**Background**

We make parts for small remotely operated vehicles (ROVs) and sell them through dealers. Diving schools and training centres want an electric thruster that learners can handle. Bare propellers catch weed, line and hands. Dealers do the repairs, usually at a bench with a screwdriver.

**Goals**

- Thrust with all protection fitted: 74 N (7.5 kgf) ahead and 60 N astern, in still water.
- Keep weed, loose line and a flat hand off the propeller from both ends.
- Let the user reach tangled line from one end by hand, without tools.
- Let a dealer change the propeller with a cross-head screwdriver only.
- Factory cost of 75 euros at most, for a dealer price near 220 euros.

**Constraints**

- Volume: 4,000 a year.
- Room: 135 mm long and 110 mm across, including the mounting face.
- Mass in air: 400 g at most, without cable.
- Supply: 24 V through the vehicle's reversing, sensorless 35 A controller. The thruster may take 620 W at most.
- Cable: 1 m free length with three stripped ends for the controller's terminals. People will lift the thruster by it, so it must stand a pull of 100 N.
- Mounting: existing vehicle brackets use M3 screws, on either of two patterns. One is a diamond with diagonals of 19 mm across the thrust axis and 16 mm along it. The other is a rectangle 16 mm across by 30 mm along. Both must fit.
- Environment: sea and fresh water up to 30 °C, with silt, to a depth of 300 m.
- We are a small maker of vehicle parts. Tooling must be repaid within two years. Two people assemble, at about 20 thrusters a day.

**Design reasoning**

## What 74 N asks of the water and the motor

The propeller gets 77 mm of diameter round a 40.4 mm hub, which leaves 3,370 mm² of flow area. In a duct whose jet leaves at full area, the water moves at √(74 / (1,025 × 0.00337)) = 4.6 m/s, and the ideal power is 74^1.5 / √(4 × 1,025 × 0.00337) = 171 W. I allow about half of the shaft power for losses and size the motor for 0.7 N m at 4,500 rpm, which is 330 W. The controller's 35 A sets the worst torque, 0.9 N m.

The other loads are 61 N astern, the 100 N pull on the cable, and 3 MPa of water at 300 m.

## A duct that is also the bracket

An open propeller of 100 mm would just fit a cage within the 110 mm limit. Its ideal power is 173 W, so it gains nothing. It would also need a cage all round and a separate bracket. A duct shields the blade tips, seats both guards and carries the mounting pad.

The duct is a foil, 97 mm outside, with a 78 mm throat. The blade tips clear it by 0.5 to 0.7 mm. Its skin and inner wall hold about 43 cm³: 49 g in PC-ABS, against 116 g in aluminium. That difference would take the 344 g estimate past 400 g, so the duct is plastic.

The foil is cored from behind, since a solid one would be too thick to mould well. A separate tail closes it and forms the flared exit, three vanes and the cone. Three 1.5 mm vents and nine notches let the hollow flood and drain.

The pad's face is 51 mm from the axis. Full thrust tips it with 74 × 51 = 3,770 N mm. On the diamond, taken by the two screws 16 mm apart, that is 236 N each. Over an insert's 4.6 × 4 mm cylinder it makes 4 MPa in the plastic. Eight stainless inserts serve both patterns.

## Let the sea into the motor

A sealed motor needs a shaft seal good for 3 MPa. That pressure would also push a 4.9 mm shaft inward with 57 N, three quarters of the thrust. I flood the motor instead and seal each live or rusting piece in epoxy. There is then no seal to wear and hardly any air to crush.

The motor drives the propeller directly, with its rotor outside. The gap lies at about 15 mm radius. An inner rotor in the same pod would have its gap near 10 mm and, at equal stress, give only 0.7 × (10 / 15)² = 0.3 N m. It would need a gearbox in silty water.

The stator is 29 mm across and 21 mm long, with nine teeth facing twelve magnets. At 0.027 N m/A it needs 26 A in the phases for 0.7 N m, and 35 A gives 0.9 N m. Coats of 0.2 mm on both sides leave 0.3 mm of water in the gap.

## Getting 140 W out of a small pod

With 0.21 ohm between leads, the winding loses 26² × 0.21 = 142 W. If all of it left through the stator's outside, the 0.2 mm of alumina-filled epoxy would drop only 12 K. I estimate the bearing tube at 45 K over the water at full thrust and 85 K at 35 A, still to be tested. In 30 °C water that is 115 °C, too hot for PC-ABS, so the base is glass-filled PBT. Hot water slowly breaks PBT down, so a hydrolysis-resistant grade must be chosen and aged in water at that heat.

The price is that the motor must not work hard in air. The 23 g of copper would then heat by about 16 K a second at 26 A, and by 29 K at the 35 A that a fouled propeller can draw. Run on deck, it could thus burn a learner, so the motor needs a thermal cutout that stays open until the power is off, or the propeller could restart in a hand; its place and speed have to be worked out.

## One moulding holds the motor

The base combines pod, bearing tube and three arms. Separate machined pieces would need aligning and would not serve the cost aim. Thrust gives each arm 25 N. Over 24 mm, on its 18.9 × 4.1 mm oval section, that is about 4 MPa. Peak torque adds 7 N across the thin way, for about 5 MPa. The feet sit 12 mm deep in recesses of the duct. Astern they bear on the recess floors; ahead, three radial screws hold them.

Two bought PPS bushes, lubricated by water, carry the shaft. Ball bearings that survive salt and silt cost more. Ahead, a steel washer presses the rear bush with 74 N on 54 mm², or 1.4 MPa, at about 1.8 m/s. Astern, a collar presses the front bush. The shaft is 316 stainless, ground to 4.9 mm for about 0.04 mm of play. It carries no drive torque, because the propeller is screwed straight to the rotor base.

## Guards against thrust

Each guard has 15 oval spokes, 1.7 mm thick. At the front rim the gaps are 17 mm. That stops a flat hand but not a finger. Closing them to 12 mm takes 21 spokes and raises the blocked share at mid-radius from 12% to 17%. I drew 15, so a finger can reach the blades and be cut. Both guards must close until a jointed test finger can't; so near the blades 12 mm may not do, and thrust will suffer. The rear guard will then need a grip, since no finger can hook behind its spokes to pull it off. Both guards are glass-filled PBT for the sake of the thin spokes.

The front guard is clamped under the nose. The rear one snaps onto the tail's vanes, so that line can be cleared by hand.

## What 4,000 a year pays for

Over two years each 8,000 euros of mould adds 1 euro to a thruster, so the shaped plastic pieces are injection moulded. They need draft and even walls, and undercuts only where a slide or a window reaches. The 240,000 stator sheets a year pay for a progressive die. The shaft, collar, rotor base, rotor ring and red ring are round and are turned from bar or tube, which needs no costly tool. Screws, inserts, bushes, magnets and the washer are bought.

Against corrosion, the aluminium rotor base is anodised all over, and the magnetic steel ring is epoxy-coated and bonded on without touching it.

## The cable as a handle

Three 2 mm² cores in a 7 mm polyurethane jacket meet the winding's leads on a potted board. The jacket runs on for 14 mm from the pod's face, so the potting grips it. A TPU grommet moulded on the jacket dams the pod's notch, and its flange takes a pull against the wall.

## Assembly and service

1. Wind the stator on its stack, bond it on the tube, and solder leads and cable to the board.
2. Fill stator and pod in one pour under vacuum.
3. Press in the bushes, guide the finished rotor on from behind, and set 0.2 mm of end float at the collar with a feeler.
4. Screw on the propeller. Weld the tail into the duct, slide the unit in from the front, and drive the three radial screws.
5. Fit the red ring, front guard and nose, then snap on the rear guard.

To change a propeller, the dealer removes the three duct screws, draws the unit forward with its front guard and undoes two more. All have cross recesses. The potted stator is replaced with its base, not repaired.

## Check against the brief

- **Thrust ahead, 74 N:** missed with guards. I estimate 74 N open and, less an eighth, 65 N guarded. Behind guards that block 17%, the propeller must give at least 74 / 0.83 = 89 N open, so it and the duct must grow into the 10 mm left across. At 87 mm that still takes 89^1.5 / √(4 × 1,025 × 0.00466) = 192 W of ideal power, 12% more than now; motor load, heat and mass need working out again.
- **Thrust astern, 60 N:** missed with guards, at about 53 N; 61 N open, where at least 60 / 0.83 = 72 N is needed. The larger propeller would give about 89 × 61 / 74 = 73 N, which leaves no margin, so its blades must be reshaped to give more astern. Both need a tank test.
- **Weed, line and flat hand:** to be tested. A finger still passes near the rims.
- **Line cleared without tools:** to be tested with the closer guard and its grip; each rear hook should release at about 30 N.
- **Propeller change by screwdriver:** met, with five screws. The duct screws form their own threads in plastic, so they won't stand endless refitting. How often they can be refitted has to be found, and the feet given threaded inserts if that is too few.
- **Cost:** not costed. Moulded structure, plain bushes and no shaft seal serve it. Whether it keeps to 75 euros, and the tooling is repaid in two years, isn't shown until moulds, die, parts and labour are priced.
- **Volume and labour:** 20 a day leaves 48 minutes each; to be tested.
- **Length:** met, 120.5 mm of the 135 mm allowed. **Across:** met, 99.8 mm of 110 mm, from pad to opposite screw seat.
- **Mass:** estimated at 344 g; to be weighed.
- **Power:** about 24 × 20 = 480 W with the 77 mm propeller, within 620 W. The larger one, at the same speed, needs 12% more shaft power and 29 A in the phases: 370 + 29² × 0.21 = about 550 W; to be tested.
- **Cable:** length and ends met, with 1 m specified and three stripped cores. The 100 N pull is to be tested.
- **Mounting:** met, both patterns: M3 inserts on the 19 × 16 mm diamond and the 16 × 30 mm rectangle.
- **300 m and silt:** to be tested. Only small pockets, behind the shaft's end and at the tips of screws, stay closed, but a void in the potting would be a weak point. Bush wear in silt is the likely limit on life, and a chipped coat would let the rotor ring rust.

## Fingers, heat and lost thrust

The model that follows still has the wide gaps, no cutout and the 77 mm propeller. All three hold up its release: the first two could hurt a learner, and the third misses the thrust asked for.

design.py (build123d, millimetres) builds the pieces and their assembly, and ends with product, the parts list, where each made piece names the folder of its shop programs. Its other words: bodies: what moves as one, the first standing still; joins: how the copies of a body hold; joints: a tree, each at 0 in the pose drawn; cables: drawn only; order: each copy with the way it comes from, and how far; show: about six seconds of the product at work; stands: false if it is held, hung or bolted down; mounted: what a wall, door or bench holds; part_of: the larger machine; in_place: wound, tied or threaded where it sits; carries: the load of its use; yearly: how many are made in a year; spec: the ratings, loads, sizes and flows of such a product; drives: what moves each axis. Part 1 of 2:

FILE: design.py
"""Ducted ROV thruster, 7.5 kgf, with front and rear guards and a flooded outer-rotor motor."""
import functools
import math

from build123d import *

# Pieces lie along z, the nose toward +z. Stations (_Z) are measured from the duct's mouth.

DRAFT, ROUND_DRAFT = 0.6, 1  # degrees along a mould's pull: in general, and on the pod's round walls
SLOPE, LEAN = math.tan(math.radians(DRAFT)), math.tan(math.radians(ROUND_DRAFT))
WALL, ROOT = 2.2, 0.6  # of mouldings, and the radius of their inside corners
LEAD, EDGE = 0.3, 0.2  # lead-in chamfers, broken edges
SLIP, PLAY = 0.1, 0.2  # small reliefs, and the play on the diameter of moulded pilots
BOND = 0.05  # glue gap on a diameter
DRILL_POINT = 0.3  # of a drill's diameter

# Bought fasteners
M3, M3_PITCH, M3_CLEAR = 3, 0.5, 3.4
PAN_D, PAN_H = 5.6, 2.4  # ISO 7045 M3
PLAIN_D, PLAIN_T, SPRING_D, SPRING_T = 7, 0.5, 5.5, 0.7  # captive washers of the propeller's screws
TAPPING_D, TAPPING_L, TAPPING_PITCH = 3, 10, 1.34  # WN 1413, for plastics: blunt, so that two diameters of full thread bite
TAPPING_HEAD, TAPPING_CLEAR, SINK_D = 5.5, 3.2, 6.2
SINK = (SINK_D - TAPPING_HEAD) / 2  # of the head under its seat
INSERT_D, INSERT_L, INSERT_HOLE = 4.6, 4, 4.2  # the knurl, 5 across, melts into this hole and is drawn at its size

# Duct
DUCT_R, DUCT_L, EXIT_R = 48.5, 43, 47
MOUTH_R, LIP, EXIT_EDGE = 45, 1.5, 0.6
THROAT_R, THROAT_FRONT_Z, THROAT_REAR_Z = 39, -13, -32
SKIN_R = 45.4  # the foil is cored from behind and closed by the tail
CORE_TIP_Z, CORE_TIP_W, CORE_KNEE_Z = -4.5, 1.6, -10
VENT_D, VENT_R = 1.5, 44.2  # from the tip of the core to the mouth, between the arms
RECESS_R = 43.2  # middle of the walls round the arm ends
ARMS, ARM_ANGLE = 3, 60  # from the pad
SEAT_R, SEAT_W, SEAT_L, SEAT_RAMP = 48.8, 10.4, 12.5, 3.5
SCREW_Z = -7
FOOT_R, FOOT_W, FOOT_L, FOOT_T = 45.3, 9, 12, 2.5  # arm ends, in recesses of the duct
FOOT_PLAY, FOOT_LEAD = 0.2, 1

# Mounting pad: M3 x 0.5 on a 19 x 16 diamond and on a 16 x 30 rectangle
PAD_R, PAD_W, PAD_FRONT_Z, PAD_REAR_Z = 51, 31.5, -2.5, -42.7
PAD_CORNER, PAD_EDGE, PAD_DRAFT, PAD_BLEND = 1, 0.5, 2, 0.5
PAD_CORE_R, PAD_CORE_W = 45.6, 27.4  # the core runs on under the pad, where the tail's ears clock it
DIAMOND_Z, DIAMOND_W, DIAMOND_L = -27, 19, 16
OBLONG_Z, OBLONG_W, OBLONG_L = -22, 16, 30
DIAMOND = [(side * DIAMOND_W / 2, DIAMOND_Z) for side in (-1, 1)] + [(0, DIAMOND_Z + end * DIAMOND_L / 2) for end in (1, -1)]
PAD_HOLES = DIAMOND + [(side * OBLONG_W / 2, OBLONG_Z + end * OBLONG_L / 2) for side in (-1, 1) for end in (-1, 1)]
PAD_HOLE_L = 6  # the holes run on into the core, so that the vehicle's screws don't bottom
POCKET_Z, POCKET_W, POCKET_L, POCKET_DEPTH = -20.5, 23, 19, 3.5
POCKET_RIB, POCKET_CORNER, PAD_BOSS_D = 1.6, 0.6, 8.4

# Tail: exit ring, three vanes and cone
POD_R = 20
FLARE_R, TAIL_LAND, TAIL_SPLIT_Z = 44.4, 4, -34
VANES, VANE_T, VANE_EDGE, VANE_BLEND = 3, 2.4, 1, 0.8
VANE_FRONT_Z, VANE_ROOT_Z, VANE_ROOT_R, VANE_KNEE_R = -33, -47, 16, 42
CONE = (-28, -13, 10.5)  # ogive: length, shoulder, bluntness
CONE_TIP_Z = TAIL_SPLIT_Z + CONE[0]
# The cored foil floods and drains by notches in the exit ring. With the vents, it has an opening at every 30 degrees
NOTCH_R, DRAINS, DRAIN_W = 43.6, 6, 2.5

# Pod, from the propeller forward: base, red ring, the guard's collar, nose
BASE_R, BASE_REAR_Z, BASE_SPLIT_Z, BASE_FRONT_Z = 20.1, 1.5, 12, 27
RING_T = 3
RING_RECESS_D, RING_RECESS = 24, 1.2
HUB_Z, HUB_L = BASE_FRONT_Z + RING_T, 6
NOSE_Z = HUB_Z + HUB_L
NOSE = (22.5, 7.5, 8.5)  # ogive: length, shoulder, bluntness
NOSE_SCREW_R, NOSE_SCREW_L = 15.5, 16
NOSE_POCKET_D, NOSE_FLOOR, NOSE_POCKET_EDGE = 6.4, 3, 0.4
NOSE_RIBS, NOSE_LIP, NOSE_LIP_T, NOSE_PLAY = 6, 2, 1.2, 0.5  # pilot in the guard's collar
NOSE_VENT, NOSE_VENT_ANGLES = (3, 1), (300, 60)  # let water in to the front bush, and air out
PEG_D, PEG_R, PEG_ANGLE, PEG_L, PEG_HOLE = 2.4, 16.5, 285, 5, 2.7  # clocks ring and guard, and keeps the ring from going on upside down

# Base: arms, web and bearing tube, glass-filled for the stator's heat and the threads in the arms
CABLE_D, CABLE_Z, CABLE_ANGLE = 7, 21, 116  # angle from the pad
POD_ANGLE = CABLE_ANGLE - 90  # of the nose screws
# radius, trailing edge, leading edge, thickness
ARM_ROWS = [(19, 2.2, 23, 6.4), (21.2, 0.8, 19.7, 4.1), (37.5, -11.8, 5.9, 6.3), (44, -11.6, -0.2, 6.4)]
ARM_HOLE_D, ARM_HOLE_L = 2.4, 7.5
WEB_Z, WEB_T, BOSS_D, PEG_BOSS_D = 6, 2.5, 8, 4.5
SKIRT_R, SKIRT_FILL_Z = 18.5, 3.6  # the rotor's ring runs inside this skirt, which keeps out weed, line and coarse sand
POUR_D, POUR_ANGLES = 4, (30, 70, 150)  # the resin runs through the web to the stator
TUBE_D, TUBE_SHOULDER_D, TUBE_BORE = 12, 13.2, 5.6
TUBE_FRONT_Z, TUBE_REAR_Z = 28.5, -22.5
KEY_W, KEY_H, JOURNAL_LEAN = 1.6, 0.7, math.tan(math.radians(0.8))  # the stator's seat
SEAT_RIBS, SEAT_RIB_W = 3, 1  # without draft, they centre the stack over its whole length
POSTS, POST_D, POST_R, POST_H = 4, 2.5, 14.5, 1.5  # under the board

# Guards, glass-filled for their thin spokes. They fend off weed, line and a flat hand; a finger passes near the rims
SPOKES, SPOKE_T = 15, 1.7
RIM_R, RIM_H, RIM_EDGE = 47, 3.2, 0.8
FRONT_SPOKE, FRONT_SPOKE_W = [(POD_R, HUB_Z + 2.8), (MOUTH_R, 0.8)], 3.4  # centre line, depth
REAR_RIM_R, REAR_RIM_W, REAR_RIM_H, REAR_RIM_Z = 46, 2.8, 3, -43.5
REAR_SPOKE, REAR_SPOKE_W = [(17, -51.5), (REAR_RIM_R - REAR_RIM_W, -45.2)], 3
REAR_HUB = [(16.4, -49.5), (14, -53.5)]  # bore of its ring round the cone

# The rear guard has a fork on each vane: a stiff finger and one hook. It snaps on with about 15 N, and a pull of about 30 N beside a fork,
# or a thin screwdriver through the fork's window, frees that hook. Its rim stands on three feet between the forks and springs back against the
# sloping barbs, which are drawn into their catches by that preload. A lug on each foot enters the tail, so it seats only where it latches
HOOK_R, HOOK_W, HOOK_T, FINGER_T, HOOK_PLAY = 33.5, 4, 1.5, 2.2, 0.05
HOOK_ROOT_Z, HOOK_ROOT_H, HOOK_TIP_T = -45, 3.5, 0.6
BARB, BARB_L, BARB_RISE, CATCH_PROUD, HOOK_PULL = 0.7, 3.5, 0.4, 0.2, 0.25
CATCH_Z = VANE_FRONT_Z + CATCH_PROUD - HOOK_PULL
HOOK_TIP_Z = CATCH_Z + BARB_L
HOOK_SIDE = [(HOOK_R, HOOK_ROOT_Z), (HOOK_R + HOOK_W, HOOK_ROOT_Z), (HOOK_R + HOOK_W - LEAD, HOOK_TIP_Z), (HOOK_R + LEAD, HOOK_TIP_Z)]
LUG_W, LUG_T, LUG_L, LUG_LEAD, LUG_FOOT_W = 5, 1.2, 2.5, 0.8, 8

# Stator: 9 x 12 turns in star, 0.027 N m/A, with 0.21 ohm (warm) and 0.15 mH between leads
TEETH, SHEETS, SHEET_T, SHEET_CORNER = 9, 60, 0.35, 0.25
STACK_Z, STACK_L = 1.5, SHEETS * SHEET_T
STATOR_D, STATOR_BORE, YOKE_D = 29, 11, 15
TOOTH_W, SHOE_X, SHOE_W = 3.2, 13.2, 7
POWDER, POWDER_BORE = 0.15, 13.6  # insulates the slots and both ends of the stack
# The wire is 0.78 over its enamel and lies in layers of 7, 4 and 1 turns, 0.7 from the next coil; its copper fills 38% of the slot
COIL_ROWS = [(7.6, 0.8), (SHOE_X - POWDER, 2.6)]  # along the tooth: radius, build
LINK_R, LINK_W, LINK_H, LINK_Z = 11, 2.8, 2, 4.3  # bundle of links between coils, with the star point
WIRE_D, WIRE_HOLE, WIRE_ANGLES = 2, 2.3, (285, 218, 108)  # phase leads
# Filled epoxy covers teeth and magnets, with 0.3 of water between. It passes the winding's 140 W to the sea: the tube stays 45 K over it, and 85 K at 35 A
COAT, COAT_REAR = 0.2, 0.5

# Bearings: two flanged bushes. Forward thrust presses the washer on the rear one, reverse thrust the collar on the front one,
# so neither bush can leave its seat. They are drawn as bought: pressed in, their bores close to about 4.94
BUSH_BORE, BUSH_D, BUSH_L = 5, 7, 5
BUSH_FLANGE_D, BUSH_FLANGE_T = 11, 1
BUSH_PRESS, BUSH_DRILL, BUSH_SEAT_L = 0.07, 6.7, 5
WASHER_D, WASHER_BORE, WASHER_T = 10, 5.3, 1  # ISO 7089 M5
COLLAR_D, COLLAR_BORE, COLLAR_L, SET_SCREW_L, END_FLOAT = 11.6, 4.93, 6, 4, 0.2  # the float is set with a feeler
COLLAR_Z = TUBE_FRONT_Z + BUSH_FLANGE_T + END_FLOAT

# Rotor: twelve magnets of alternating polarity in a ring of magnetic steel
# Sea water meets no bare aluminium: the base is anodised all over, the ring is bonded on without touching it, the shaft's seat is blind,
# and the epoxy that lines the cup seals that seat and the inner ends of the two threads.
MAGNETS, MAGNET_T, MAGNET_ARC = 12, 1.5, 24
MAGNET_SLOT, MAGNET_SLOT_H = 7.1, 2.5  # between the teeth of the base, which space the magnets and take their torque
CAN_D, CAN_BORE, CAN_BOND = 36, 33.5, 0.12  # the bond line and both coats, on the diameter
CAN_FRONT_Z, CAN_REAR_Z = 2.8, -27.5
WASHER_Z, WASHER_BED = TUBE_REAR_Z - BUSH_FLANGE_T - WASHER_T, 0.1
ROTOR_Z = WASHER_Z - WASHER_BED  # its thrust face
ROTOR_T, ROTOR_CUP_D, ROTOR_BOSS_D, ROTOR_PILOT_H, ROTOR_LINING = 5, 30.5, 9, 7, 0.6
ROTOR_BACK_Z = ROTOR_Z - ROTOR_T
ROTOR_HOLE_R, DRIVE_D, FLUSH_D = 10, 4, 3.2  # the propeller's pegs enter only the driving holes
DRIVE_ANGLES, FLUSH_ANGLES = (60, 240), (120, 300)
SHAFT_D, SHAFT_SEAT_D, SHAFT_PRESS = 4.9, 4, 0.025  # the seat is knurled next to its shoulder
SHAFT_FLAT, SHAFT_FLAT_L, SHAFT_END = 0.7, 4.5, 0.5  # the flat is a notch, so that the collar can't slide off
SHAFT_SEAT_L, SEAT_REAMED_L, SEAT_DRILL, SEAT_DRILLED_L = 8, 8.7, 3.8, 9.5
SHAFT_L = COLLAR_Z + COLLAR_L + SHAFT_END - ROTOR_Z  # from its shoulder
SHAFT_FLAT_Z = SHAFT_L - SHAFT_END - COLLAR_L / 2

# Propeller: right-handed, so a positive turn drives it nose first
PROP_R, BLADES, BLADE_ANGLE = 38.5, 3, 25
# radius, trailing edge, leading edge, thickness
BLADE_ROWS = [(12, -3.4, 15, 5.7), (21, -6, 12.2, 4.3), (30, -8.6, 8.8, 2.9), (39, -11.2, 4, 1.6)]
BLADE_Z, BLADE_PITCH, CAMBER = (-22, -19), (82, 74), 0.03  # at the hub and at the tip
BLADE_BLEND = 1.5  # at the root, where full thrust gives about 15 MPa
CUP_R, CUP_FRONT_Z, CUP_SPLIT_Z = 20.2, 0.7, -19
CUP_SLOT_R, CUP_RIBS, CUP_RIB_W = 18.25, 12, 1.6
CUP_PORT_R, CUP_PORT_ARC = 16.6, 14  # through the floor, one for each slot between the ribs
DRIVE_PEG_D, DRIVE_PEG_L, PROP_SCREW_L = 3.7, 2.5, 8

# Splice board and cable cores, potted in the base
BOARD_D, BOARD_BORE, BOARD_T, BOARD_PLAY = 33, 12.8, 1.6, 0.8
BOARD_Z, POTTING_Z = WEB_Z + WEB_T + POST_H, BASE_FRONT_Z - EDGE
CORE_D, CORE_HOLE, LEAD_HOLE = 2.2, 2.5, 2.15
WIRE_PADS = [(LINK_R * math.cos(math.radians(a)), LINK_R * math.sin(math.radians(a))) for a in WIRE_ANGLES]
CORE_BEND, CORE_LAY, CORE_TURN = 6.7, 1.4, 55  # least radius of their bends, radius of their centres in the jacket, degrees of their first bend
CORE_RUNS = [(270, 0), (30, 70), (150, 170)]  # degrees: place in the jacket, and run round the tube
CORE_COLOURS, STRIP_L = ("blue", "green", "white"), 25

# The jacket runs on for two diameters inside the pod, in a bend past the tube, where the potting seals it. A grommet is moulded on it, and fuses with it:
# it dams the notch for the pour and cushions the cable, and its flange takes a pull to the pod's wall
JACKET_BEND, JACKET_LEAN, JACKET_TURN = 3 * CABLE_D, 9, 38
NOTCH_W, GROMMET_R, GROMMET_SQUEEZE, GROMMET_FLANGE = 10.2, 19.8, 0.2, 1.5

# The cable rises between two spokes. Of its 1 m only the first 150 mm are drawn
CABLE_ROUTE = [((-2, 32, 19), (-0.17, 1, -0.3)), ((-5, 50, 14.5), (-0.16, 1, -0.22)), ((-11, 96, 6), (-0.15, 1, -0.15)), ((-20, 160, -2), (-0.13, 1, -0.1))]

PAD_ROLL, ROTOR_ROLL = -16, 21


def station(z):
    return Plane.XY.offset(z)


def arm_places():
    return PolarLocations(0, ARMS, ARM_ANGLE)


def pad_places():
    return Locations(*[Plane((PAD_R, y, z), x_dir=(0, 1, 0), z_dir=(1, 0, 0)) for y, z in PAD_HOLES])


def duct_screw_places(radius):
    return Locations(*[place * Pos(radius, 0, SCREW_Z) * Rot(Y=90) for place in arm_places()])


def nose_screw_places():
    return PolarLocations(NOSE_SCREW_R, 2)


def nose_vent_places():
    return Locations(*[Rot(Z=angle) * Pos(POD_R, 0, 0) for angle in NOSE_VENT_ANGLES])


def ring_places(radius, angles):
    return Locations(*[(radius * math.cos(math.radians(a)), radius * math.sin(math.radians(a))) for a in angles])


def peg_place():
    return ring_places(PEG_R, [PEG_ANGLE])


def turned(*points):
    """A body of revolution about z from (radius, z) corners; a third number rounds that corner."""
    with BuildPart(mode=Mode.PRIVATE) as body:
        with BuildSketch(Plane.XZ) as section:
            Polygon(*(point[:2] for point in points), align=None)
            for r, z, corner in (point for point in points if len(point) == 3):
                fillet(section.vertices().sort_by_distance((r, z, 0))[0], corner)
        revolve(axis=Axis.Z)
    return body.part


def dome(radius, z, shape, wall=0):
    """The curve of an ogive from (radius, z) to its tip; with wall, the curve of its inside."""
    length, shoulder, blunt = shape
    tip = z + length - math.copysign(wall, length)
    radius -= wall
    return Edge.make_bezier((radius, z), (radius - 2 * SLOPE * abs(shoulder), z + shoulder * (tip - z) / length), (blunt - wall / 2, tip), (0, tip))


def foot(play=0):
    """An arm's end block on +x, with a lead-in at its rear; with play, its recess, as deep as the duct's throat."""
    lead = 0 if play else FOOT_LEAD
    with BuildPart(mode=Mode.PRIVATE) as block:
        for z, chamfered in sorted({(0, 0), (lead - FOOT_L, 0), (-FOOT_L, lead)}):
            with BuildSketch(station(z)):
                inner = THROAT_R - WALL if play else FOOT_R - FOOT_T - z * SLOPE
                less = chamfered - z * SLOPE
                with Locations((inner, 0)):
                    Rectangle(FOOT_R + play / 2 - less - inner, FOOT_W + play - 2 * less, align=(Align.MIN, Align.CENTER))
        loft(ruled=True)
    return block.part


def duct_vents():
    with BuildPart(mode=Mode.PRIVATE) as vents:
        with BuildSketch(station(CORE_TIP_Z)):
            with PolarLocations(VENT_R, VANES):
                Circle(VENT_D / 2)
        extrude(amount=-CORE_TIP_Z, taper=-DRAFT)
    return vents.part


def tail_notches():
    """Drains through the exit ring, and wider notches for the rear guard's lugs."""
    with BuildPart(mode=Mode.PRIVATE) as notches:
        with BuildSketch(station(-DUCT_L)):
            with PolarLocations(NOTCH_R, DRAINS, 180 / DRAINS):
                Rectangle(2 * WALL, DRAIN_W, align=(Align.MIN, Align.CENTER))
            with PolarLocations(NOTCH_R, VANES, ARM_ANGLE):
                Rectangle(2 * WALL, LUG_W + PLAY, align=(Align.MIN, Align.CENTER))
        extrude(amount=DUCT_L + TAIL_SPLIT_Z, taper=-DRAFT)
    return notches.part


def pad_core(length, play=0):
    """The flat roof of the duct's core under the pad, from the exit forward; with play, the tail's ears."""
    with BuildPart(mode=Mode.PRIVATE) as core:
        with BuildSketch(station(-DUCT_L)):
            with Locations((PAD_CORE_R - play, 0)):
                Rectangle(WALL + 1, PAD_CORE_W - 2 * play, align=(Align.MAX, Align.CENTER))
        extrude(amount=length, taper=DRAFT)
        Cylinder(FLARE_R + LEAD, 3 * DUCT_L, mode=Mode.SUBTRACT)
    return core.part


@functools.cache
def duct_moulding():
    throat_front = (THROAT_R + (THROAT_FRONT_Z - THROAT_REAR_Z) * SLOPE, THROAT_FRONT_Z)
    core_r = SKIN_R - (CORE_TIP_Z + DUCT_L) * SLOPE
    with BuildPart() as duct:
        # Foil section, cored from behind
        with BuildSketch(Plane.XZ):
            with BuildLine():
                Line((MOUTH_R, 0), (DUCT_R - LIP, 0))
                RadiusArc((DUCT_R - LIP, 0), (DUCT_R, -LIP), LIP)
                Line((DUCT_R, -LIP), (EXIT_R, EXIT_EDGE - DUCT_L))
                RadiusArc((EXIT_R, EXIT_EDGE - DUCT_L), (EXIT_R - EXIT_EDGE, -DUCT_L), EXIT_EDGE)
                Polyline((EXIT_R - EXIT_EDGE, -DUCT_L), (SKIN_R, -DUCT_L), (core_r, CORE_TIP_Z), (core_r - CORE_TIP_W, CORE_TIP_Z),
                         (throat_front[0] + WALL, CORE_KNEE_Z), (THROAT_R + WALL - SLIP, THROAT_REAR_Z), (THROAT_R, THROAT_REAR_Z), throat_front)
                TangentArc(throat_front, (MOUTH_R, 0), tangent=(SLOPE, 1))
            make_face()
        revolve(axis=Axis.Z)
        # Walls round the three recesses
        with BuildSketch(station(-FOOT_L - WALL)):
            with PolarLocations(RECESS_R, ARMS, ARM_ANGLE):
                Rectangle(2 * (SKIN_R - RECESS_R) + WALL, FOOT_W + 2 * WALL)
            Circle(THROAT_R + WALL - SLIP, mode=Mode.SUBTRACT)
        walls = extrude(amount=FOOT_L + WALL + CORE_TIP_Z + LEAD, taper=-DRAFT, mode=Mode.PRIVATE)
        add(walls & turned((THROAT_R + 1, THROAT_REAR_Z), (SKIN_R + 1, THROAT_REAR_Z), (SKIN_R + 1, -LIP), (MOUTH_R, -LIP), (THROAT_R + 1, CORE_KNEE_Z)))
        # Screw seats
        with BuildPart(mode=Mode.PRIVATE) as seat:
            for z, top in ((-LIP, SEAT_R), (-SEAT_L, SEAT_R - (SEAT_L - LIP) * SLOPE), (-SEAT_L - SEAT_RAMP, EXIT_R)):
                with BuildSketch(station(z)):
                    with Locations((EXIT_R - 1, 0)):
                        Rectangle(top - EXIT_R + 1, SEAT_W + 2 * z * SLOPE, align=(Align.MIN, Align.CENTER))
            loft(ruled=True)
        with arm_places():
            add(seat.part)
            add(foot(FOOT_PLAY), mode=Mode.SUBTRACT)
        add(duct_vents(), mode=Mode.SUBTRACT)
        # Mounting pad
        with BuildPart(mode=Mode.PRIVATE) as pad:
            with BuildSketch(Plane.YZ.offset(PAD_R)):
                with Locations((0, (PAD_FRONT_Z + PAD_REAR_Z) / 2)):
                    RectangleRounded(PAD_W, PAD_FRONT_Z - PAD_REAR_Z, PAD_CORNER)
            extrude(amount=THROAT_R - PAD_R, taper=-PAD_DRAFT)
            fillet(pad.faces().sort_by(Axis.X)[-1].edges(), PAD_EDGE)
            Cylinder(SKIN_R + 2 * LEAD, 3 * DUCT_L, mode=Mode.SUBTRACT)
        add(pad.part)
        skin = duct.faces().sort_by(SortBy.AREA)[-1]
        fillet([edge for edge in skin.edges() if edge.center().X > RECESS_R and edge.geom_type not in (GeomType.CIRCLE, GeomType.LINE)], PAD_BLEND)
        add(pad_core(DUCT_L + CORE_TIP_Z), mode=Mode.SUBTRACT)
        with BuildSketch(Plane.YZ.offset(PAD_R)) as pockets:
            with Locations((0, POCKET_Z)):
                Rectangle(POCKET_W, POCKET_L)
                Rectangle(POCKET_RIB, POCKET_L, mode=Mode.SUBTRACT)
            with Locations(*DIAMOND[:3]):
                Circle(PAD_BOSS_D / 2, mode=Mode.SUBTRACT)
            fillet(pockets.vertices(), POCKET_CORNER)
        extrude(amount=-POCKET_DEPTH, taper=ROUND_DRAFT, mode=Mode.SUBTRACT)
        with pad_places():
            Hole(INSERT_D / 2, INSERT_HOLE)
            Hole(M3_CLEAR / 2, PAD_HOLE_L)
    return duct.part


def make_duct():
    with BuildPart() as duct:
        add(duct_moulding())
        with duct_screw_places(SEAT_R):
            CounterSinkHole(TAPPING_CLEAR / 2, SINK_D / 2, SEAT_R - RECESS_R, 90)
    return duct.part


@functools.cache
def make_tail():
    land = (SKIN_R - TAIL_LAND * SLOPE, TAIL_LAND - DUCT_L)
    with BuildPart() as tail:
        # Exit ring
        with BuildSketch(Plane.XZ):
            with BuildLine():
                Polyline((FLARE_R, -DUCT_L), (SKIN_R, -DUCT_L), land, (THROAT_R + WALL - SLIP, THROAT_REAR_Z - 1), (THROAT_R + WALL - SLIP - LEAD, THROAT_REAR_Z),
                         (THROAT_R, THROAT_REAR_Z), (THROAT_R, TAIL_SPLIT_Z))
                TangentArc((THROAT_R, TAIL_SPLIT_Z), (FLARE_R, -DUCT_L), tangent=(0.1, -1))
            make_face()
        revolve(axis=Axis.Z)
        add(pad_core(TAIL_LAND, PLAY / 2))
        add(tail_notches(), mode=Mode.SUBTRACT)
        # Vanes
        with BuildPart(mode=Mode.PRIVATE) as vane:
            with BuildSketch(Plane.YZ):
                with BuildLine():
                    EllipticalCenterArc((0, TAIL_SPLIT_Z), VANE_T / 2, VANE_FRONT_Z - TAIL_SPLIT_Z, start_angle=0, arc_size=180)
                    Polyline((-VANE_T / 2, TAIL_SPLIT_Z), (-VANE_EDGE / 2, VANE_ROOT_Z), (VANE_EDGE / 2, VANE_ROOT_Z), (VANE_T / 2, TAIL_SPLIT_Z))
                make_face()
            extrude(amount=SKIN_R)
            with Locations((HOOK_R + HOOK_W / 2, 0, TAIL_SPLIT_Z)):  # square catch for the rear guard's hooks
                Box(HOOK_W + 1, VANE_T - SLIP, VANE_FRONT_Z - TAIL_SPLIT_Z + CATCH_PROUD, align=(Align.CENTER, Align.CENTER, Align.MIN))
            add(turned((POD_R - 1, THROAT_REAR_Z), (THROAT_R + 1, THROAT_REAR_Z), (SKIN_R - LEAD, land[1] - 1), (SKIN_R - LEAD, -DUCT_L), (VANE_KNEE_R, -DUCT_L),
                       (VANE_ROOT_R, VANE_ROOT_Z + LEAD), (POD_R - WALL + LEAD, (TAIL_SPLIT_Z + VANE_ROOT_Z) / 2)), mode=Mode.INTERSECT)
        with PolarLocations(0, VANES):
            add(vane.part)
        flares = tail.faces().filter_by(GeomType.TORUS)
        fillet([edge for edge in flares.edges().filter_by(GeomType.BSPLINE) if edge.length > DUCT_L + TAIL_SPLIT_Z], VANE_BLEND)
        # Cone
        with BuildSketch(Plane.XZ):
            with BuildLine():
                add([dome(POD_R, TAIL_SPLIT_Z, CONE), dome(POD_R, TAIL_SPLIT_Z, CONE, WALL)])
                Line((0, CONE_TIP_Z), (0, CONE_TIP_Z + WALL))
                Polyline((POD_R, TAIL_SPLIT_Z), (POD_R, VANE_FRONT_Z + SLIP), (POD_R - WALL, VANE_FRONT_Z + SLIP), (POD_R - WALL, TAIL_SPLIT_Z))
            make_face()
        revolve(axis=Axis.Z)
    return tail.part


def spoke(line, depth, overrun):
    """An oval spoke on +x along its (radius, z) centre line."""
    a, b = (Vector(r, 0, z) for r, z in line)
    way = (b - a).normalized()
    with BuildPart(mode=Mode.PRIVATE) as bar:
        with BuildSketch(Plane(a - way * overrun, x_dir=way.cross(Vector(0, 1, 0)), z_dir=way)):
            Ellipse(depth / 2, SPOKE_T / 2)
        extrude(amount=(b - a).length + 2 * overrun)
    return bar.part


@functools.cache
def make_front_guard():
    crown, bore = FRONT_SPOKE[0][1], POD_R - WALL
    spigot = (RING_RECESS_D - PLAY) / 2
    with BuildPart() as guard:
        # Rim, on the duct's lip
        with BuildSketch(Plane.XZ) as rim:
            Polygon((MOUTH_R, 0), (RIM_R, 0), (RIM_R - SLIP, RIM_H), (MOUTH_R + SLIP, RIM_H), align=None)
            fillet(rim.vertices().group_by(Axis.Y)[-1].sort_by(Axis.X)[-1], RIM_EDGE)
        revolve(axis=Axis.Z)
        # Collar, between ring and nose
        add(turned((spigot - WALL, HUB_Z - 1), (spigot - LEAD, HUB_Z - 1), (spigot, HUB_Z - 1 + LEAD), (spigot, HUB_Z), (POD_R - SLIP / 2, HUB_Z), (POD_R, crown), (POD_R - SLIP / 2, NOSE_Z),
                   (bore + LEAD, NOSE_Z), (bore, NOSE_Z - LEAD), (bore - SLIP / 2, HUB_Z + WALL), (spigot - WALL, HUB_Z + WALL)))
        # Spokes, a gap between two of them on +y for the cable
        bar = spoke(FRONT_SPOKE, FRONT_SPOKE_W, 3) & turned((POD_R - 1, HUB_Z), (POD_R - 1, NOSE_Z), (MOUTH_R + 1, NOSE_Z), (MOUTH_R + 1, 0), (POD_R + LEAD, 0), (POD_R + LEAD, HUB_Z - 1))
        with PolarLocations(0, SPOKES, 90 + 180 / SPOKES):
            add(bar)
        # Bosses, a fork that clocks the nose by one of its ribs, and holes
        with BuildSketch(station(HUB_Z + WALL)):
            with nose_screw_places():
                Circle(NOSE_POCKET_D / 2)
            with Locations((0, bore)):
                with GridLocations(2 * NOSE_LIP_T + NOSE_PLAY, 0, 2, 1):
                    Rectangle(NOSE_LIP_T, 2 * NOSE_LIP_T)
        extrude(amount=HUB_L - WALL, taper=DRAFT)
        with Locations(station(NOSE_Z)):
            with nose_screw_places():
                Hole(M3_CLEAR / 2, HUB_L)
        with Locations(station(HUB_Z + WALL)):
            with peg_place():
                Hole(PEG_HOLE / 2, WALL)
    return guard.part


@functools.cache
def make_rear_guard():
    bore, back = REAR_RIM_R - REAR_RIM_W, REAR_RIM_Z - REAR_RIM_H
    (r0, z0), (r1, z1) = REAR_HUB
    side, taper = VANE_T / 2 + HOOK_PLAY, (CATCH_Z - HOOK_ROOT_Z) * SLOPE
    toe, knee, heel = HOOK_R - WALL, HOOK_R + HOOK_W, HOOK_ROOT_Z - HOOK_ROOT_H
    with BuildPart() as guard:
        # Rim, behind the duct's exit
        with BuildSketch(Plane.XZ) as rim:
            Polygon((bore, REAR_RIM_Z), (REAR_RIM_R, REAR_RIM_Z), (REAR_RIM_R - SLIP, back), (bore, back), align=None)
            fillet(rim.vertices().group_by(Axis.Y)[0].sort_by(Axis.X)[-1], RIM_EDGE)
        revolve(axis=Axis.Z)
        # Ring round the cone, and spokes
        add(turned((r0, z0), (r0 + WALL - LEAD, z0), (r0 + WALL - LEAD, REAR_SPOKE[0][1]), (r0 + 1, z1), (r1, z1)))
        bar = spoke(REAR_SPOKE, REAR_SPOKE_W, 2) & turned((r0 + LEAD, z1), (r0 + LEAD, REAR_RIM_Z), (bore + 1, REAR_RIM_Z), (bore + 1, z1))
        with PolarLocations(0, SPOKES, ARM_ANGLE):
            add(bar)
        # Feet and their lugs
        with BuildPart(mode=Mode.PRIVATE) as lug:
            inner, outer = SKIN_R - PLAY - LUG_T, SKIN_R - PLAY
            add(turned((inner - LEAD, REAR_RIM_Z), (REAR_RIM_R - SLIP, REAR_RIM_Z), (REAR_RIM_R - SLIP, -DUCT_L), (outer, -DUCT_L), (outer, LUG_L - LUG_LEAD - DUCT_L),
                       (outer - LUG_T / 2, LUG_L - DUCT_L), (inner, LUG_L - DUCT_L), (inner, -DUCT_L), (inner - LEAD, -DUCT_L)))
            with BuildSketch(Plane.YZ):
                with BuildLine():
                    Polyline((0, back), (LUG_FOOT_W / 2, back), (LUG_FOOT_W / 2, -DUCT_L), (LUG_W / 2, -DUCT_L), (LUG_W / 2, LUG_L - LUG_LEAD - DUCT_L),
                             (LUG_W / 2 - LUG_LEAD, LUG_L - DUCT_L), (0, LUG_L - DUCT_L))
                    mirror(about=Plane.YZ)
                make_face()
            extrude(amount=DUCT_R, mode=Mode.INTERSECT)
        with PolarLocations(0, VANES, ARM_ANGLE):
            add(lug.part)
        # A fork round each vane: hook and finger, flared at their tips, on a frame with a window behind the barb
        with BuildPart(mode=Mode.PRIVATE) as fork:
            with BuildSketch(Plane.YZ.offset(HOOK_R)):
                Polygon((side + taper, HOOK_ROOT_Z), (side + HOOK_T + 2 * taper, HOOK_ROOT_Z), (side + HOOK_T - SLIP / 2, HOOK_TIP_Z), (side + HOOK_T - HOOK_TIP_T, HOOK_TIP_Z),
                        (side - BARB, CATCH_Z + BARB_RISE + EDGE), (side - BARB, CATCH_Z + BARB_RISE), (side, CATCH_Z), align=None)
                Polygon((-side - taper, HOOK_ROOT_Z), (-side, CATCH_Z), (HOOK_TIP_T - side - FINGER_T, HOOK_TIP_Z), (SLIP / 2 - side - FINGER_T, HOOK_TIP_Z),
                        (-side - FINGER_T - taper, HOOK_ROOT_Z), align=None)
            extrude(amount=HOOK_W)
            with BuildSketch(Plane.XZ):
                Polygon(*HOOK_SIDE, align=None)
            extrude(amount=HOOK_W, both=True, mode=Mode.INTERSECT)
            with BuildSketch(Plane.XZ):
                Polygon((toe, HOOK_ROOT_Z), (knee, HOOK_ROOT_Z), (bore + 1, REAR_RIM_Z - LEAD), (bore + 1, back + LEAD), (knee, heel), (toe, heel), align=None)
            extrude(amount=side + taper + FINGER_T, both=True)
            with Locations((HOOK_R, 0, HOOK_ROOT_Z)):
                Box(HOOK_W, 2 * (side + taper), HOOK_ROOT_H, align=(Align.MIN, Align.CENTER, Align.MAX), mode=Mode.SUBTRACT)
        with PolarLocations(0, VANES):
            add(fork.part)
    return guard.part


@functools.cache
def make_nose():
    start, lip = (POD_R - SLIP / 2, 0), POD_R - WALL - NOSE_PLAY / 2
    tip = NOSE[0]
    with BuildPart() as nose:
        with BuildSketch(Plane.XZ):
            with BuildLine():
                add(dome(*start, NOSE))
                Polyline((0, tip), (0, 0), start)
            make_face()
        revolve(axis=Axis.Z)
        # Hollow, less the towers of the two screws
        with BuildPart(mode=Mode.PRIVATE) as room:
            with BuildSketch(Plane.XZ):
                with BuildLine():
                    add(dome(*start, NOSE, WALL))
                    Polyline((0, tip - WALL), (0, 0), (start[0] - WALL, 0))
                make_face()
            revolve(axis=Axis.Z)
            with BuildSketch():
                with nose_screw_places():
                    Circle(NOSE_POCKET_D / 2 + NOSE_LIP_T)
            extrude(amount=tip, taper=-DRAFT, mode=Mode.SUBTRACT)
        add(room.part, mode=Mode.SUBTRACT)
        # Ribs that pilot in the guard's collar, and the flooding notches
        with BuildPart(mode=Mode.PRIVATE) as rib:
            add(turned((lip - NOSE_LIP_T, -NOSE_LIP), (lip - LEAD, -NOSE_LIP), (lip, LEAD - NOSE_LIP), (lip, 0), (lip + NOSE_PLAY, 0), (lip + NOSE_PLAY, NOSE_LIP + 1),
                       (lip - NOSE_LIP_T - SLIP, NOSE[1] + 1)))
            with BuildSketch(station(-NOSE_LIP)):
                with Locations((lip, 0)):
                    Rectangle(2 * WALL, NOSE_LIP_T)
            extrude(amount=tip / 2, taper=-DRAFT, mode=Mode.INTERSECT)
        with PolarLocations(0, NOSE_RIBS, 90):
            add(rib.part)
        with nose_vent_places():
            Box(BOSS_D, NOSE_VENT[0], 2 * NOSE_VENT[1], mode=Mode.SUBTRACT)
        # Screw pockets
        with BuildSketch(station(NOSE_FLOOR)):
            with nose_screw_places():
                Circle(NOSE_POCKET_D / 2)
        extrude(amount=tip, taper=-DRAFT, mode=Mode.SUBTRACT)
        skin = nose.faces().sort_by(SortBy.AREA)[-1]
        fillet([edge for edge in skin.edges().filter_by(GeomType.BSPLINE) if edge.center().Z > NOSE_FLOOR], NOSE_POCKET_EDGE)
        with nose_screw_places():
            Hole(M3_CLEAR / 2, NOSE_FLOOR)
    return nose.part


def notch_sketch(width, flare=0):
    """A U round the cable, open to the base's front face."""
    with BuildSketch(mode=Mode.PRIVATE) as notch:
        with Locations((0, CABLE_Z)):
            Circle(width / 2)
        Polygon((-width / 2, CABLE_Z), (width / 2, CABLE_Z), (width / 2 + flare, BASE_FRONT_Z), (-width / 2 - flare, BASE_FRONT_Z), align=None)
        split(bisect_by=Plane.XZ.offset(-BASE_FRONT_Z), keep=Keep.TOP)
    return notch.sketch


def web_holes():
    """For the phase leads and for the resin."""
    with BuildPart(mode=Mode.PRIVATE) as holes:
        with BuildSketch(station(WEB_Z)):
            with Locations(*WIRE_PADS):
                Circle(WIRE_HOLE / 2)
            with ring_places(LINK_R, POUR_ANGLES):
                Circle(POUR_D / 2)
        extrude(amount=WEB_T)
    return holes.part


def journal_r(z):
    """Of the tube, inside the stator."""
    return (STATOR_BORE - BOND) / 2 - (STACK_Z - z) * JOURNAL_LEAN


def stator_keys():
    """Key and centring ribs for the stator, with the cable on +y."""
    journal = journal_r(STACK_Z)
    with BuildPart(mode=Mode.PRIVATE) as keys:
        with BuildSketch(station(STACK_Z)):
            with Locations((0, journal)):
                Rectangle(KEY_W - SLIP, 2 * KEY_H - SLIP)
        extrude(amount=-STACK_L, taper=DRAFT)
        with BuildSketch(station(STACK_Z)):
            with PolarLocations(journal - LEAD, SEAT_RIBS, 30):
                Rectangle(2 * LEAD - BOND, SEAT_RIB_W)
        extrude(amount=-STACK_L)
    return keys.part


def pod_furniture():
    """Bosses, peg and posts inside the base, and its holes for leads and inserts, with the cable on +y."""
    floor = WEB_Z + WEB_T
    with BuildPart(mode=Mode.PRIVATE) as bosses:
        with BuildSketch(station(BASE_FRONT_Z)):
            with nose_screw_places():
                Circle(BOSS_D / 2)
            with peg_place():
                Circle(PEG_BOSS_D / 2)
        extrude(amount=floor - BASE_FRONT_Z, taper=-ROUND_DRAFT)
        with Locations(station(BASE_FRONT_Z)), peg_place():
            add(turned((0, 0), (PEG_D / 2, 0), (PEG_D / 2 - PEG_L * SLOPE, PEG_L - LEAD), (PEG_D / 2 - LEAD, PEG_L), (0, PEG_L)))
        with BuildSketch(station(floor)):
            with PolarLocations(POST_R, POSTS, 45):
                Circle(POST_D / 2)
        extrude(amount=POST_H)
    with BuildPart(mode=Mode.PRIVATE) as holes:
        add(web_holes())
        with BuildSketch(station(BASE_FRONT_Z)):
            with nose_screw_places():
                Circle(INSERT_D / 2)
        extrude(amount=-INSERT_HOLE, taper=DRAFT)
        with BuildSketch(station(BASE_FRONT_Z - INSERT_HOLE)):
            with nose_screw_places():
                Circle(M3_CLEAR / 2)
        extrude(amount=floor + WALL - BASE_FRONT_Z + INSERT_HOLE, taper=DRAFT)
        with BuildSketch(Plane.XZ.offset(-POST_R)):
            add(notch_sketch(NOTCH_W, SLIP))
        extrude(amount=-CABLE_D)
    return bosses.part, holes.part


@functools.cache
def base_moulding():
    floor, waist = WEB_Z + WEB_T, (TUBE_FRONT_Z + TUBE_REAR_Z) / 2
    bore = TUBE_BORE / 2 + (TUBE_FRONT_Z - waist) * SLOPE
    pilot, tip = (TUBE_D - PLAY) / 2, journal_r(TUBE_REAR_Z + LEAD)
    rim = BASE_R - (BASE_FRONT_Z - BASE_SPLIT_Z) * LEAN
    bosses, holes = pod_furniture()
    with BuildPart() as base:
        # Pod wall, web and bearing tube
        add(turned((BASE_R, BASE_SPLIT_Z), (rim, BASE_FRONT_Z), (POD_R - WALL, BASE_FRONT_Z), (POD_R - WALL - (BASE_FRONT_Z - floor) * LEAN, floor, ROOT),
                   (pilot + (TUBE_FRONT_Z - floor) * SLOPE, floor, ROOT), (pilot, TUBE_FRONT_Z - LEAD), (pilot - LEAD, TUBE_FRONT_Z),
                   (bore, TUBE_FRONT_Z), (TUBE_BORE / 2, waist), (bore, TUBE_REAR_Z),
                   (tip - LEAD, TUBE_REAR_Z), (tip, TUBE_REAR_Z + LEAD), (journal_r(STACK_Z), STACK_Z), (TUBE_SHOULDER_D / 2, STACK_Z), (TUBE_SHOULDER_D / 2 + EDGE, WEB_Z, ROOT),
                   (SKIRT_R - (WEB_Z - BASE_REAR_Z) * LEAN, WEB_Z, ROOT), (SKIRT_R, BASE_REAR_Z), (BASE_R - (BASE_SPLIT_Z - BASE_REAR_Z) * LEAN, BASE_REAR_Z)))
        with Locations(Rot(Z=POD_ANGLE)):
            add([bosses, stator_keys()])
            add(holes, mode=Mode.SUBTRACT)
        # Arms and their feet
        with BuildPart(mode=Mode.PRIVATE) as arm:
            for r, rear, front, thick in ARM_ROWS:
                with BuildSketch(Plane((r, 0, (front + rear) / 2), x_dir=(0, 0, 1), z_dir=(1, 0, 0))):
                    Ellipse((front - rear) / 2, thick / 2)
            loft(ruled=True)
            add(foot())
        with arm_places():
            add(arm.part)
    return base.part


def make_base():
    pilot = turned((0, 0), (ARM_HOLE_D / 2, 0), (ARM_HOLE_D / 2, -ARM_HOLE_L), (0, -ARM_HOLE_L - DRILL_POINT * ARM_HOLE_D))
    seat, drill = (BUSH_D - BUSH_PRESS) / 2, BUSH_DRILL / 2
    reamed = BUSH_SEAT_L - 2 * LEAD
    bush_seat = turned((0, 0), (seat + LEAD, 0), (seat, -LEAD), (seat, -reamed), (drill, -reamed), (drill, -BUSH_SEAT_L), (0, -BUSH_SEAT_L - DRILL_POINT * BUSH_DRILL))
    with BuildPart() as base:
        add(base_moulding())
        with Locations(Pos(Z=TUBE_FRONT_Z), Pos(Z=TUBE_REAR_Z) * Rot(X=180)):
            add(bush_seat, mode=Mode.SUBTRACT)
        with duct_screw_places(FOOT_R):
            add(pilot, mode=Mode.SUBTRACT)
    return base.part


def blade_z(x, y):
    """The helical middle surface of the blade on +x; pitch and rake change along the radius."""
    along = (x - POD_R) / (PROP_R - POD_R)
    level, pitch = (a + (b - a) * along for a, b in (BLADE_Z, BLADE_PITCH))
    return level + pitch * math.atan2(y, x) / math.tau


def blade_section(x, rear, front, thick):
    """A cambered foil across the blade, round at both edges so that it works both ways."""
    points = []
    for k in range(20):
        across, up = -math.sin(k * math.tau / 20), math.cos(k * math.tau / 20)
        y = (rear + front) / 2 + across * (front - rear) / 2
        points.append(Vector(x, y, blade_z(x, y) + CAMBER * (front - rear) * up * up + up * thick / 2))
    foil = Edge.make_spline(points, periodic=True, parameters=list(range(21)))
    return Face(Wire([foil.trim(0, 0.5), foil.trim(0.5, 1)]))


@functools.cache
def make_propeller():
    back = ROTOR_BACK_Z - WALL
    depth = CUP_FRONT_Z - ROTOR_BACK_Z
    with BuildPart() as prop:
        # Hub
        with BuildSketch(Plane.XZ) as hub:
            Polygon((0, back), (CUP_R - (CUP_SPLIT_Z - back) * LEAN, back), (CUP_R, CUP_SPLIT_Z), (CUP_R - (CUP_FRONT_Z - CUP_SPLIT_Z) * LEAN, CUP_FRONT_Z), (0, CUP_FRONT_Z), align=None)
            fillet(hub.vertices().group_by(Axis.Y)[0].sort_by(Axis.X)[-1], RIM_EDGE)
        revolve(axis=Axis.Z)
        # Blades, blended into the hub
        with BuildPart(mode=Mode.PRIVATE) as blade:
            loft([blade_section(*row) for row in BLADE_ROWS])
        with BuildPart(mode=Mode.PRIVATE) as blades:
            Cylinder(POD_R, 2 * DUCT_L, rotation=(0, 0, BLADE_ANGLE - 180 / BLADES))
            with PolarLocations(0, BLADES, BLADE_ANGLE):
                add(blade.part)
            roots = blades.faces().filter_by(GeomType.CYLINDER)[0].inner_wires()
            fillet([edge for root in roots for edge in root.edges()], BLADE_BLEND)
            with Locations((0, 0, CUP_SPLIT_Z)):
                Cylinder(PROP_R, 2 * (CUP_SPLIT_Z - ROTOR_BACK_Z), rotation=(0, 0, BLADE_ANGLE - 180 / BLADES), mode=Mode.INTERSECT)
        add(blades.part)
        # Cup with ribs, between which water passes the rotor to the ports in the floor
        add(turned((0, ROTOR_BACK_Z), (CUP_SLOT_R, ROTOR_BACK_Z, ROOT), (CUP_SLOT_R + depth * LEAN, CUP_FRONT_Z), (0, CUP_FRONT_Z)), mode=Mode.SUBTRACT)
        with BuildSketch(station(ROTOR_BACK_Z)):
            with PolarLocations((CAN_D + PLAY + CUP_RIB_W) / 2, CUP_RIBS):
                Rectangle(CUP_RIB_W, CUP_RIB_W)
        extrude(amount=depth - WALL, taper=DRAFT)
        with BuildPart(mode=Mode.PRIVATE) as port:
            with BuildSketch(Plane.XZ):
                Polygon((CUP_PORT_R, back), (CUP_SLOT_R - SLIP, back), (CUP_SLOT_R, ROTOR_BACK_Z + ROOT), (CUP_PORT_R - SLIP, ROTOR_BACK_Z + ROOT), align=None)
            revolve(axis=Axis.Z, revolution_arc=CUP_PORT_ARC)
        with PolarLocations(0, CUP_RIBS, 180 / CUP_RIBS - CUP_PORT_ARC / 2):
            add(port.part, mode=Mode.SUBTRACT)
        # Driving pegs and holes
        with BuildPart(mode=Mode.PRIVATE) as peg:
            Cylinder(DRIVE_PEG_D / 2, DRIVE_PEG_L, align=(Align.CENTER, Align.CENTER, Align.MIN))
            chamfer(peg.edges().sort_by(Axis.Z)[-1], LEAD)
        with Locations(station(ROTOR_BACK_Z)):
            with ring_places(ROTOR_HOLE_R, DRIVE_ANGLES):
                add(peg.part)
            CounterSinkHole((ROTOR_BOSS_D + PLAY) / 2, ROTOR_BOSS_D / 2 + 2 * LEAD, WALL, 90)
            with PolarLocations(ROTOR_HOLE_R, 2):
                Hole(M3_CLEAR / 2, WALL)
            with ring_places(ROTOR_HOLE_R, FLUSH_ANGLES):
                Hole(FLUSH_D / 2, WALL)
    return prop.part


@functools.cache
def make_ring():
    bore, recess = TUBE_D / 2, RING_RECESS_D / 2
    with BuildPart() as ring:
        add(turned((bore + LEAD, 0), (POD_R, 0), (POD_R, RING_T), (recess + LEAD, RING_T), (recess, RING_T - LEAD), (recess, RING_T - RING_RECESS), (bore, RING_T - RING_RECESS), (bore, LEAD)))
        chamfer(ring.edges().filter_by(GeomType.CIRCLE).group_by(SortBy.RADIUS)[-1], EDGE)
        with nose_screw_places():
            Hole(M3_CLEAR / 2)
        with peg_place():
            Hole(PEG_HOLE / 2)
    return ring.part


def lamination_sketch():
    with BuildSketch(mode=Mode.PRIVATE) as tooth:
        Circle(STATOR_D / 2)
        with Locations((SHOE_X, 0)):
            Rectangle(STATOR_D, SHOE_W, align=(Align.MIN, Align.CENTER), mode=Mode.INTERSECT)
        Rectangle(SHOE_X, TOOTH_W, align=(Align.MIN, Align.CENTER))
    with BuildSketch(mode=Mode.PRIVATE) as sheet:
        Circle(YOKE_D / 2)
        with PolarLocations(0, TEETH, 90):
            add(tooth.sketch)
        fillet([v for v in sheet.vertices() if math.hypot(v.X, v.Y) < STATOR_D / 2 - 1], SHEET_CORNER)
        Circle(STATOR_BORE / 2, mode=Mode.SUBTRACT)
        with Locations((0, STATOR_BORE / 2)):
            Rectangle(KEY_W, 2 * KEY_H, mode=Mode.SUBTRACT)
    return sheet.sketch


@functools.cache
def make_lamination():
    with BuildPart() as sheet:
        extrude(lamination_sketch(), SHEET_T)
    return sheet.part


def powdered_stack():
    """The stack with its insulation, from the tube's shoulder outward."""
    with BuildPart(mode=Mode.PRIVATE) as stack:
        with BuildSketch(station(STACK_Z + POWDER)):
            add(lamination_sketch())
            Circle(POWDER_BORE / 2)
            offset(amount=POWDER)
            Circle(STATOR_D / 2, mode=Mode.INTERSECT)
            Circle(POWDER_BORE / 2, mode=Mode.SUBTRACT)
        extrude(amount=-STACK_L - 2 * POWDER)
    return stack.part


def make_insulation():
    with BuildPart() as powder:
        add(powdered_stack())
        extrude(station(STACK_Z) * lamination_sketch(), -STACK_L, mode=Mode.SUBTRACT)
    return powder.part


@functools.cache
def make_winding():
    wide, long = TOOTH_W + 2 * POWDER, STACK_L + 2 * POWDER
    with BuildPart() as winding:
        # Nine coils, each drawn as the outline of its turns
        with BuildPart(mode=Mode.PRIVATE) as coil:
            for x, build in COIL_ROWS:
                with BuildSketch(Plane.YZ.offset(x)):
                    with Locations((0, STACK_Z - STACK_L / 2)):
                        RectangleRounded(wide + 2 * build, long + 2 * build, build)
            loft(ruled=True)
            with Locations((0, 0, STACK_Z - STACK_L / 2)):
                Box(STATOR_D, wide, long, mode=Mode.SUBTRACT)
        with PolarLocations(0, TEETH, 90):
            add(coil.part)
        # Links between the coils, and the three phase leads
        with BuildSketch(Plane.XZ):
            with Locations((LINK_R, LINK_Z)):
                RectangleRounded(LINK_W, LINK_H, LEAD)
        revolve(axis=Axis.Z)
        with BuildSketch(station(LINK_Z)):
            with Locations(*WIRE_PADS):
                Circle(WIRE_D / 2)
        extrude(amount=BOARD_Z + BOARD_T + 1 - LINK_Z)
    return winding.part


@functools.cache
def make_stator_coat():
    """It fills the skirt, and the taper between tube and stack, and closes on the tube behind the last sheet."""
    skin, rear, flange = STATOR_D / 2 + COAT, TUBE_REAR_Z - COAT_REAR, BUSH_FLANGE_D / 2 + LEAD
    tip = journal_r(TUBE_REAR_Z + LEAD)
    with BuildPart() as coat:
        add(turned((tip - LEAD, TUBE_REAR_Z), (flange, TUBE_REAR_Z), (flange + LEAD, rear), (skin, rear, ROOT), (skin, SKIRT_FILL_Z),
                   (SKIRT_R - (SKIRT_FILL_Z - BASE_REAR_Z) * LEAN, SKIRT_FILL_Z), (SKIRT_R - (WEB_Z - BASE_REAR_Z) * LEAN, WEB_Z, ROOT),
                   (TUBE_SHOULDER_D / 2 + EDGE, WEB_Z, ROOT), (TUBE_SHOULDER_D / 2, STACK_Z), (journal_r(STACK_Z), STACK_Z), (tip, TUBE_REAR_Z + LEAD)))
        add(web_holes())
        add(stator_keys(), mode=Mode.SUBTRACT)
        add(powdered_stack(), mode=Mode.SUBTRACT)
        extrude(station(STACK_Z) * lamination_sketch(), -STACK_L, mode=Mode.SUBTRACT)
        add(make_winding(), mode=Mode.SUBTRACT)
    return coat.part


def board_sketch():
    with BuildSketch(mode=Mode.PRIVATE) as outline:
        Circle(BOARD_D / 2)
        with nose_screw_places():
            Circle((BOSS_D + BOARD_PLAY) / 2, mode=Mode.SUBTRACT)
        with peg_place():
            Circle((PEG_BOSS_D + BOARD_PLAY) / 2 - SLIP, mode=Mode.SUBTRACT)
        Circle(BOARD_BORE / 2, mode=Mode.SUBTRACT)
    return outline.sketch


@functools.cache
def make_board():
    with BuildPart() as board:
        extrude(board_sketch(), BOARD_T)
        with Locations(*core_pads()):
            Hole(CORE_HOLE / 2)
        with Locations(*WIRE_PADS):
            Hole(LEAD_HOLE / 2)
    return board.part


def bend(point, heading, radius, angle):
    """An arc across the pod that turns left by that angle, or right if it is negative."""
    inward = Vector(0, 0, math.copysign(radius, angle)).cross(heading)
    return Edge.make_tangent_arc(point, heading, point + inward - inward.rotate(Axis.Z, angle))


def jacket_path():
    """From the pod's face to the jacket's end."""
    return bend(Vector(0, POD_R, CABLE_Z), Vector(0, -1, 0).rotate(Axis.Z, JACKET_LEAN), JACKET_BEND, JACKET_TURN)


def jacket():
    """The cable, from outside the pod to its jacket's end."""
    arc = jacket_path()
    path = Wire([Edge.make_line(arc @ 0 - (arc % 0) * CABLE_D, arc @ 0), arc])
    with BuildPart(mode=Mode.PRIVATE) as cable:
        with BuildSketch(Plane(path @ 0, z_dir=path % 0)):
            Circle(CABLE_D / 2)
        sweep(path=path)
    return cable.part

def core_path(place, run):
    """A core, from the jacket's end between tube and boss, round the tube and down to its pad."""
    end, heading = jacket_path() @ 1, jacket_path() % 1
    left, up = (CORE_LAY * f(math.radians(place)) for f in (math.cos, math.sin))
    start = end + Vector(0, 0, left).cross(heading) + Vector(0, 0, up)
    edges = [bend(start, heading, CORE_BEND + CORE_LAY + left, -CORE_TURN)]
    point, heading = edges[-1] @ 1, edges[-1] % 1
    beside = point - heading * point.dot(heading)
    edges.append(Edge.make_line(point, beside))
    if run:
        edges.append(bend(beside, heading, math.hypot(beside.X, beside.Y), -run))
    point, heading = edges[-1] @ 1, edges[-1] % 1
    low = point + (heading - Vector(0, 0, 1)) * CORE_BEND
    return [*edges, Edge.make_tangent_arc(point, heading, low), Edge.make_line(low, (low.X, low.Y, BOARD_Z + BOARD_T / 2))]


def core_pads():
    ends = [core_path(*core)[-1] @ 1 for core in CORE_RUNS]
    return [(round(end.X, 2), round(end.Y, 2)) for end in ends]


def stations(edges):
    """Points and headings along a chain of edges."""
    return [(edge @ t, edge % t) for edge in edges for t in ((0, 0.5) if edge.length > CORE_BEND else (0,))] + [(edges[-1] @ 1, edges[-1] % 1)]


@functools.cache
def grommet_outline():
    """Neck and flange, in the pod's frame."""
    wall, low = POD_R - WALL, BASE_SPLIT_Z
    inside = wall - (BASE_FRONT_Z - low) * LEAN
    with BuildPart(mode=Mode.PRIVATE) as grommet:
        for width, outer in ((NOTCH_W + 2 * GROMMET_SQUEEZE, (GROMMET_R, GROMMET_R)), (NOTCH_W + 2 * GROMMET_FLANGE, (inside, wall))):
            with BuildPart(mode=Mode.PRIVATE) as layer:
                with BuildSketch(Plane.XZ):
                    add(notch_sketch(width))
                extrude(amount=-POD_R)
                add(turned((inside - GROMMET_FLANGE, low), (outer[0], low), (outer[1], BASE_FRONT_Z), (inside - GROMMET_FLANGE, BASE_FRONT_Z)), mode=Mode.INTERSECT)
            add(layer.part)
    return grommet.part


@functools.cache
def make_grommet():
    """Its origin is where the cable enters the pod."""
    with BuildPart() as grommet:
        with Locations((0, -POD_R, -CABLE_Z)):
            add(grommet_outline())
            add(jacket(), mode=Mode.SUBTRACT)
    return grommet.part


@functools.cache
def make_potting():
    with BuildPart() as potting:
        add(turned((TUBE_D / 2 - 1, WEB_Z + WEB_T), (POD_R - 1, WEB_Z + WEB_T), (POD_R - 1, POTTING_Z), (TUBE_D / 2 - 1, POTTING_Z)))
        add(Rot(Z=-POD_ANGLE) * base_moulding(), mode=Mode.SUBTRACT)
        with nose_screw_places():
            Cylinder(INSERT_D / 2 + LEAD, 2 * BASE_FRONT_Z, mode=Mode.SUBTRACT)
        extrude(station(BOARD_Z) * board_sketch(), BOARD_T, mode=Mode.SUBTRACT)
        add(make_winding(), mode=Mode.SUBTRACT)
        add(grommet_outline(), mode=Mode.SUBTRACT)
        add(jacket(), mode=Mode.SUBTRACT)
        for core in CORE_RUNS:
            edges = core_path(*core)
            path = Wire([Edge.make_line(edges[0] @ 0 - edges[0] % 0, edges[0] @ 0), *edges])
            with BuildSketch(Plane(path @ 0, z_dir=path % 0)):
                Circle(CORE_D / 2 + BOND)
            sweep(path=path, mode=Mode.SUBTRACT)
    return potting.part


def magnet_slot_places():
    return PolarLocations(CAN_BORE / 2, MAGNETS, MAGNET_ARC / 2)


@functools.cache
def make_rotor_base():
    """Its origin is the thrust face."""
    bore, drill, boss, spigot, cup = SHAFT_SEAT_D / 2, SEAT_DRILL / 2, ROTOR_BOSS_D / 2, (CAN_BORE - CAN_BOND) / 2, ROTOR_CUP_D / 2
    seat, step, back, end = STACK_Z - STACK_L - ROTOR_Z, CAN_REAR_Z - ROTOR_Z, -ROTOR_T, -ROTOR_T - ROTOR_PILOT_H
    top = seat + MAGNET_SLOT_H
    with BuildPart() as rotor:
        add(turned((bore, -EDGE), (bore + EDGE, 0), (cup, 0), (cup, top), (spigot - LEAD, top), (spigot, top - 2 * LEAD), (spigot, step),
                   (CAN_D / 2, step), (CAN_D / 2, back + LEAD), (CAN_D / 2 - LEAD, back), (boss, back), (boss, end + LEAD), (boss - LEAD, end), (0, end),
                   (0, -SEAT_DRILLED_L - DRILL_POINT * SEAT_DRILL), (drill, -SEAT_DRILLED_L), (drill, -SEAT_REAMED_L), (bore, -SEAT_REAMED_L)))
        with BuildSketch(station(seat)):
            with magnet_slot_places():
                Rectangle(MAGNET_SLOT, MAGNET_SLOT)
        extrude(amount=MAGNET_SLOT_H, mode=Mode.SUBTRACT)
        with PolarLocations(ROTOR_HOLE_R, 2):
            Hole(M3 / 2)
        with ring_places(ROTOR_HOLE_R, DRIVE_ANGLES):
            Hole(DRIVE_D / 2)
        with ring_places(ROTOR_HOLE_R, FLUSH_ANGLES):
            Hole(FLUSH_D / 2)
    return rotor.part


@functools.cache
def make_rotor_ring():
    with BuildPart() as ring:
        with BuildSketch():
            Circle(CAN_D / 2)
            Circle(CAN_BORE / 2, mode=Mode.SUBTRACT)
        extrude(amount=CAN_FRONT_Z - CAN_REAR_Z)
        chamfer(ring.edges().filter_by(GeomType.CIRCLE), LEAD)
    return ring.part


@functools.cache
def make_magnet():
    with BuildPart() as magnet:
        with BuildSketch(Plane.XZ):
            with Locations((CAN_BORE / 2 - BOND / 2, 0)):
                Rectangle(MAGNET_T, STACK_L, align=(Align.MAX, Align.MIN))
        revolve(axis=Axis.Z, revolution_arc=MAGNET_ARC)
    return magnet.part


def make_rotor_coat():
    """Epoxy that lines the whole cup: over and between the magnets, down the base and across its floor to the shaft. The washer is bedded in it."""
    face, rear = (CAN_BORE - BOND) / 2 - MAGNET_T, STACK_Z - STACK_L
    inner, front, floor = face - COAT, CAN_FRONT_Z - LEAD, ROTOR_Z + ROTOR_LINING
    with BuildPart() as coat:
        add(turned((SHAFT_D / 2, ROTOR_Z), (ROTOR_CUP_D / 2, ROTOR_Z), (ROTOR_CUP_D / 2, rear), (CAN_BORE / 2, rear), (CAN_BORE / 2, front), (inner + LEAD, front),
                   (inner, front - LEAD), (inner, floor, LEAD), (SHAFT_D / 2, floor)))
        with Locations((0, 0, WASHER_Z)):
            add(make_washer(), mode=Mode.SUBTRACT)
        with Locations((0, 0, ROTOR_Z)):
            add(make_rotor_base(), mode=Mode.SUBTRACT)
        with BuildPart(mode=Mode.PRIVATE) as pocket:
            with BuildSketch(Plane.XZ):
                with Locations((face, rear)):
                    Rectangle(2 * MAGNET_T, STACK_L, align=(Align.MIN, Align.MIN))
            revolve(axis=Axis.Z, revolution_arc=MAGNET_ARC)
        with PolarLocations(0, MAGNETS):
            add(pocket.part, mode=Mode.SUBTRACT)
        # The plug's pins keep the flushing holes open, and leave room over the screws' tips
        with Locations(station(ROTOR_Z)):
            with ring_places(ROTOR_HOLE_R, FLUSH_ANGLES):
                Hole(FLUSH_D / 2, ROTOR_T)
            with PolarLocations(ROTOR_HOLE_R, 2):
                Cylinder(M3 / 2, 2 * EDGE, mode=Mode.SUBTRACT)
    return coat.part
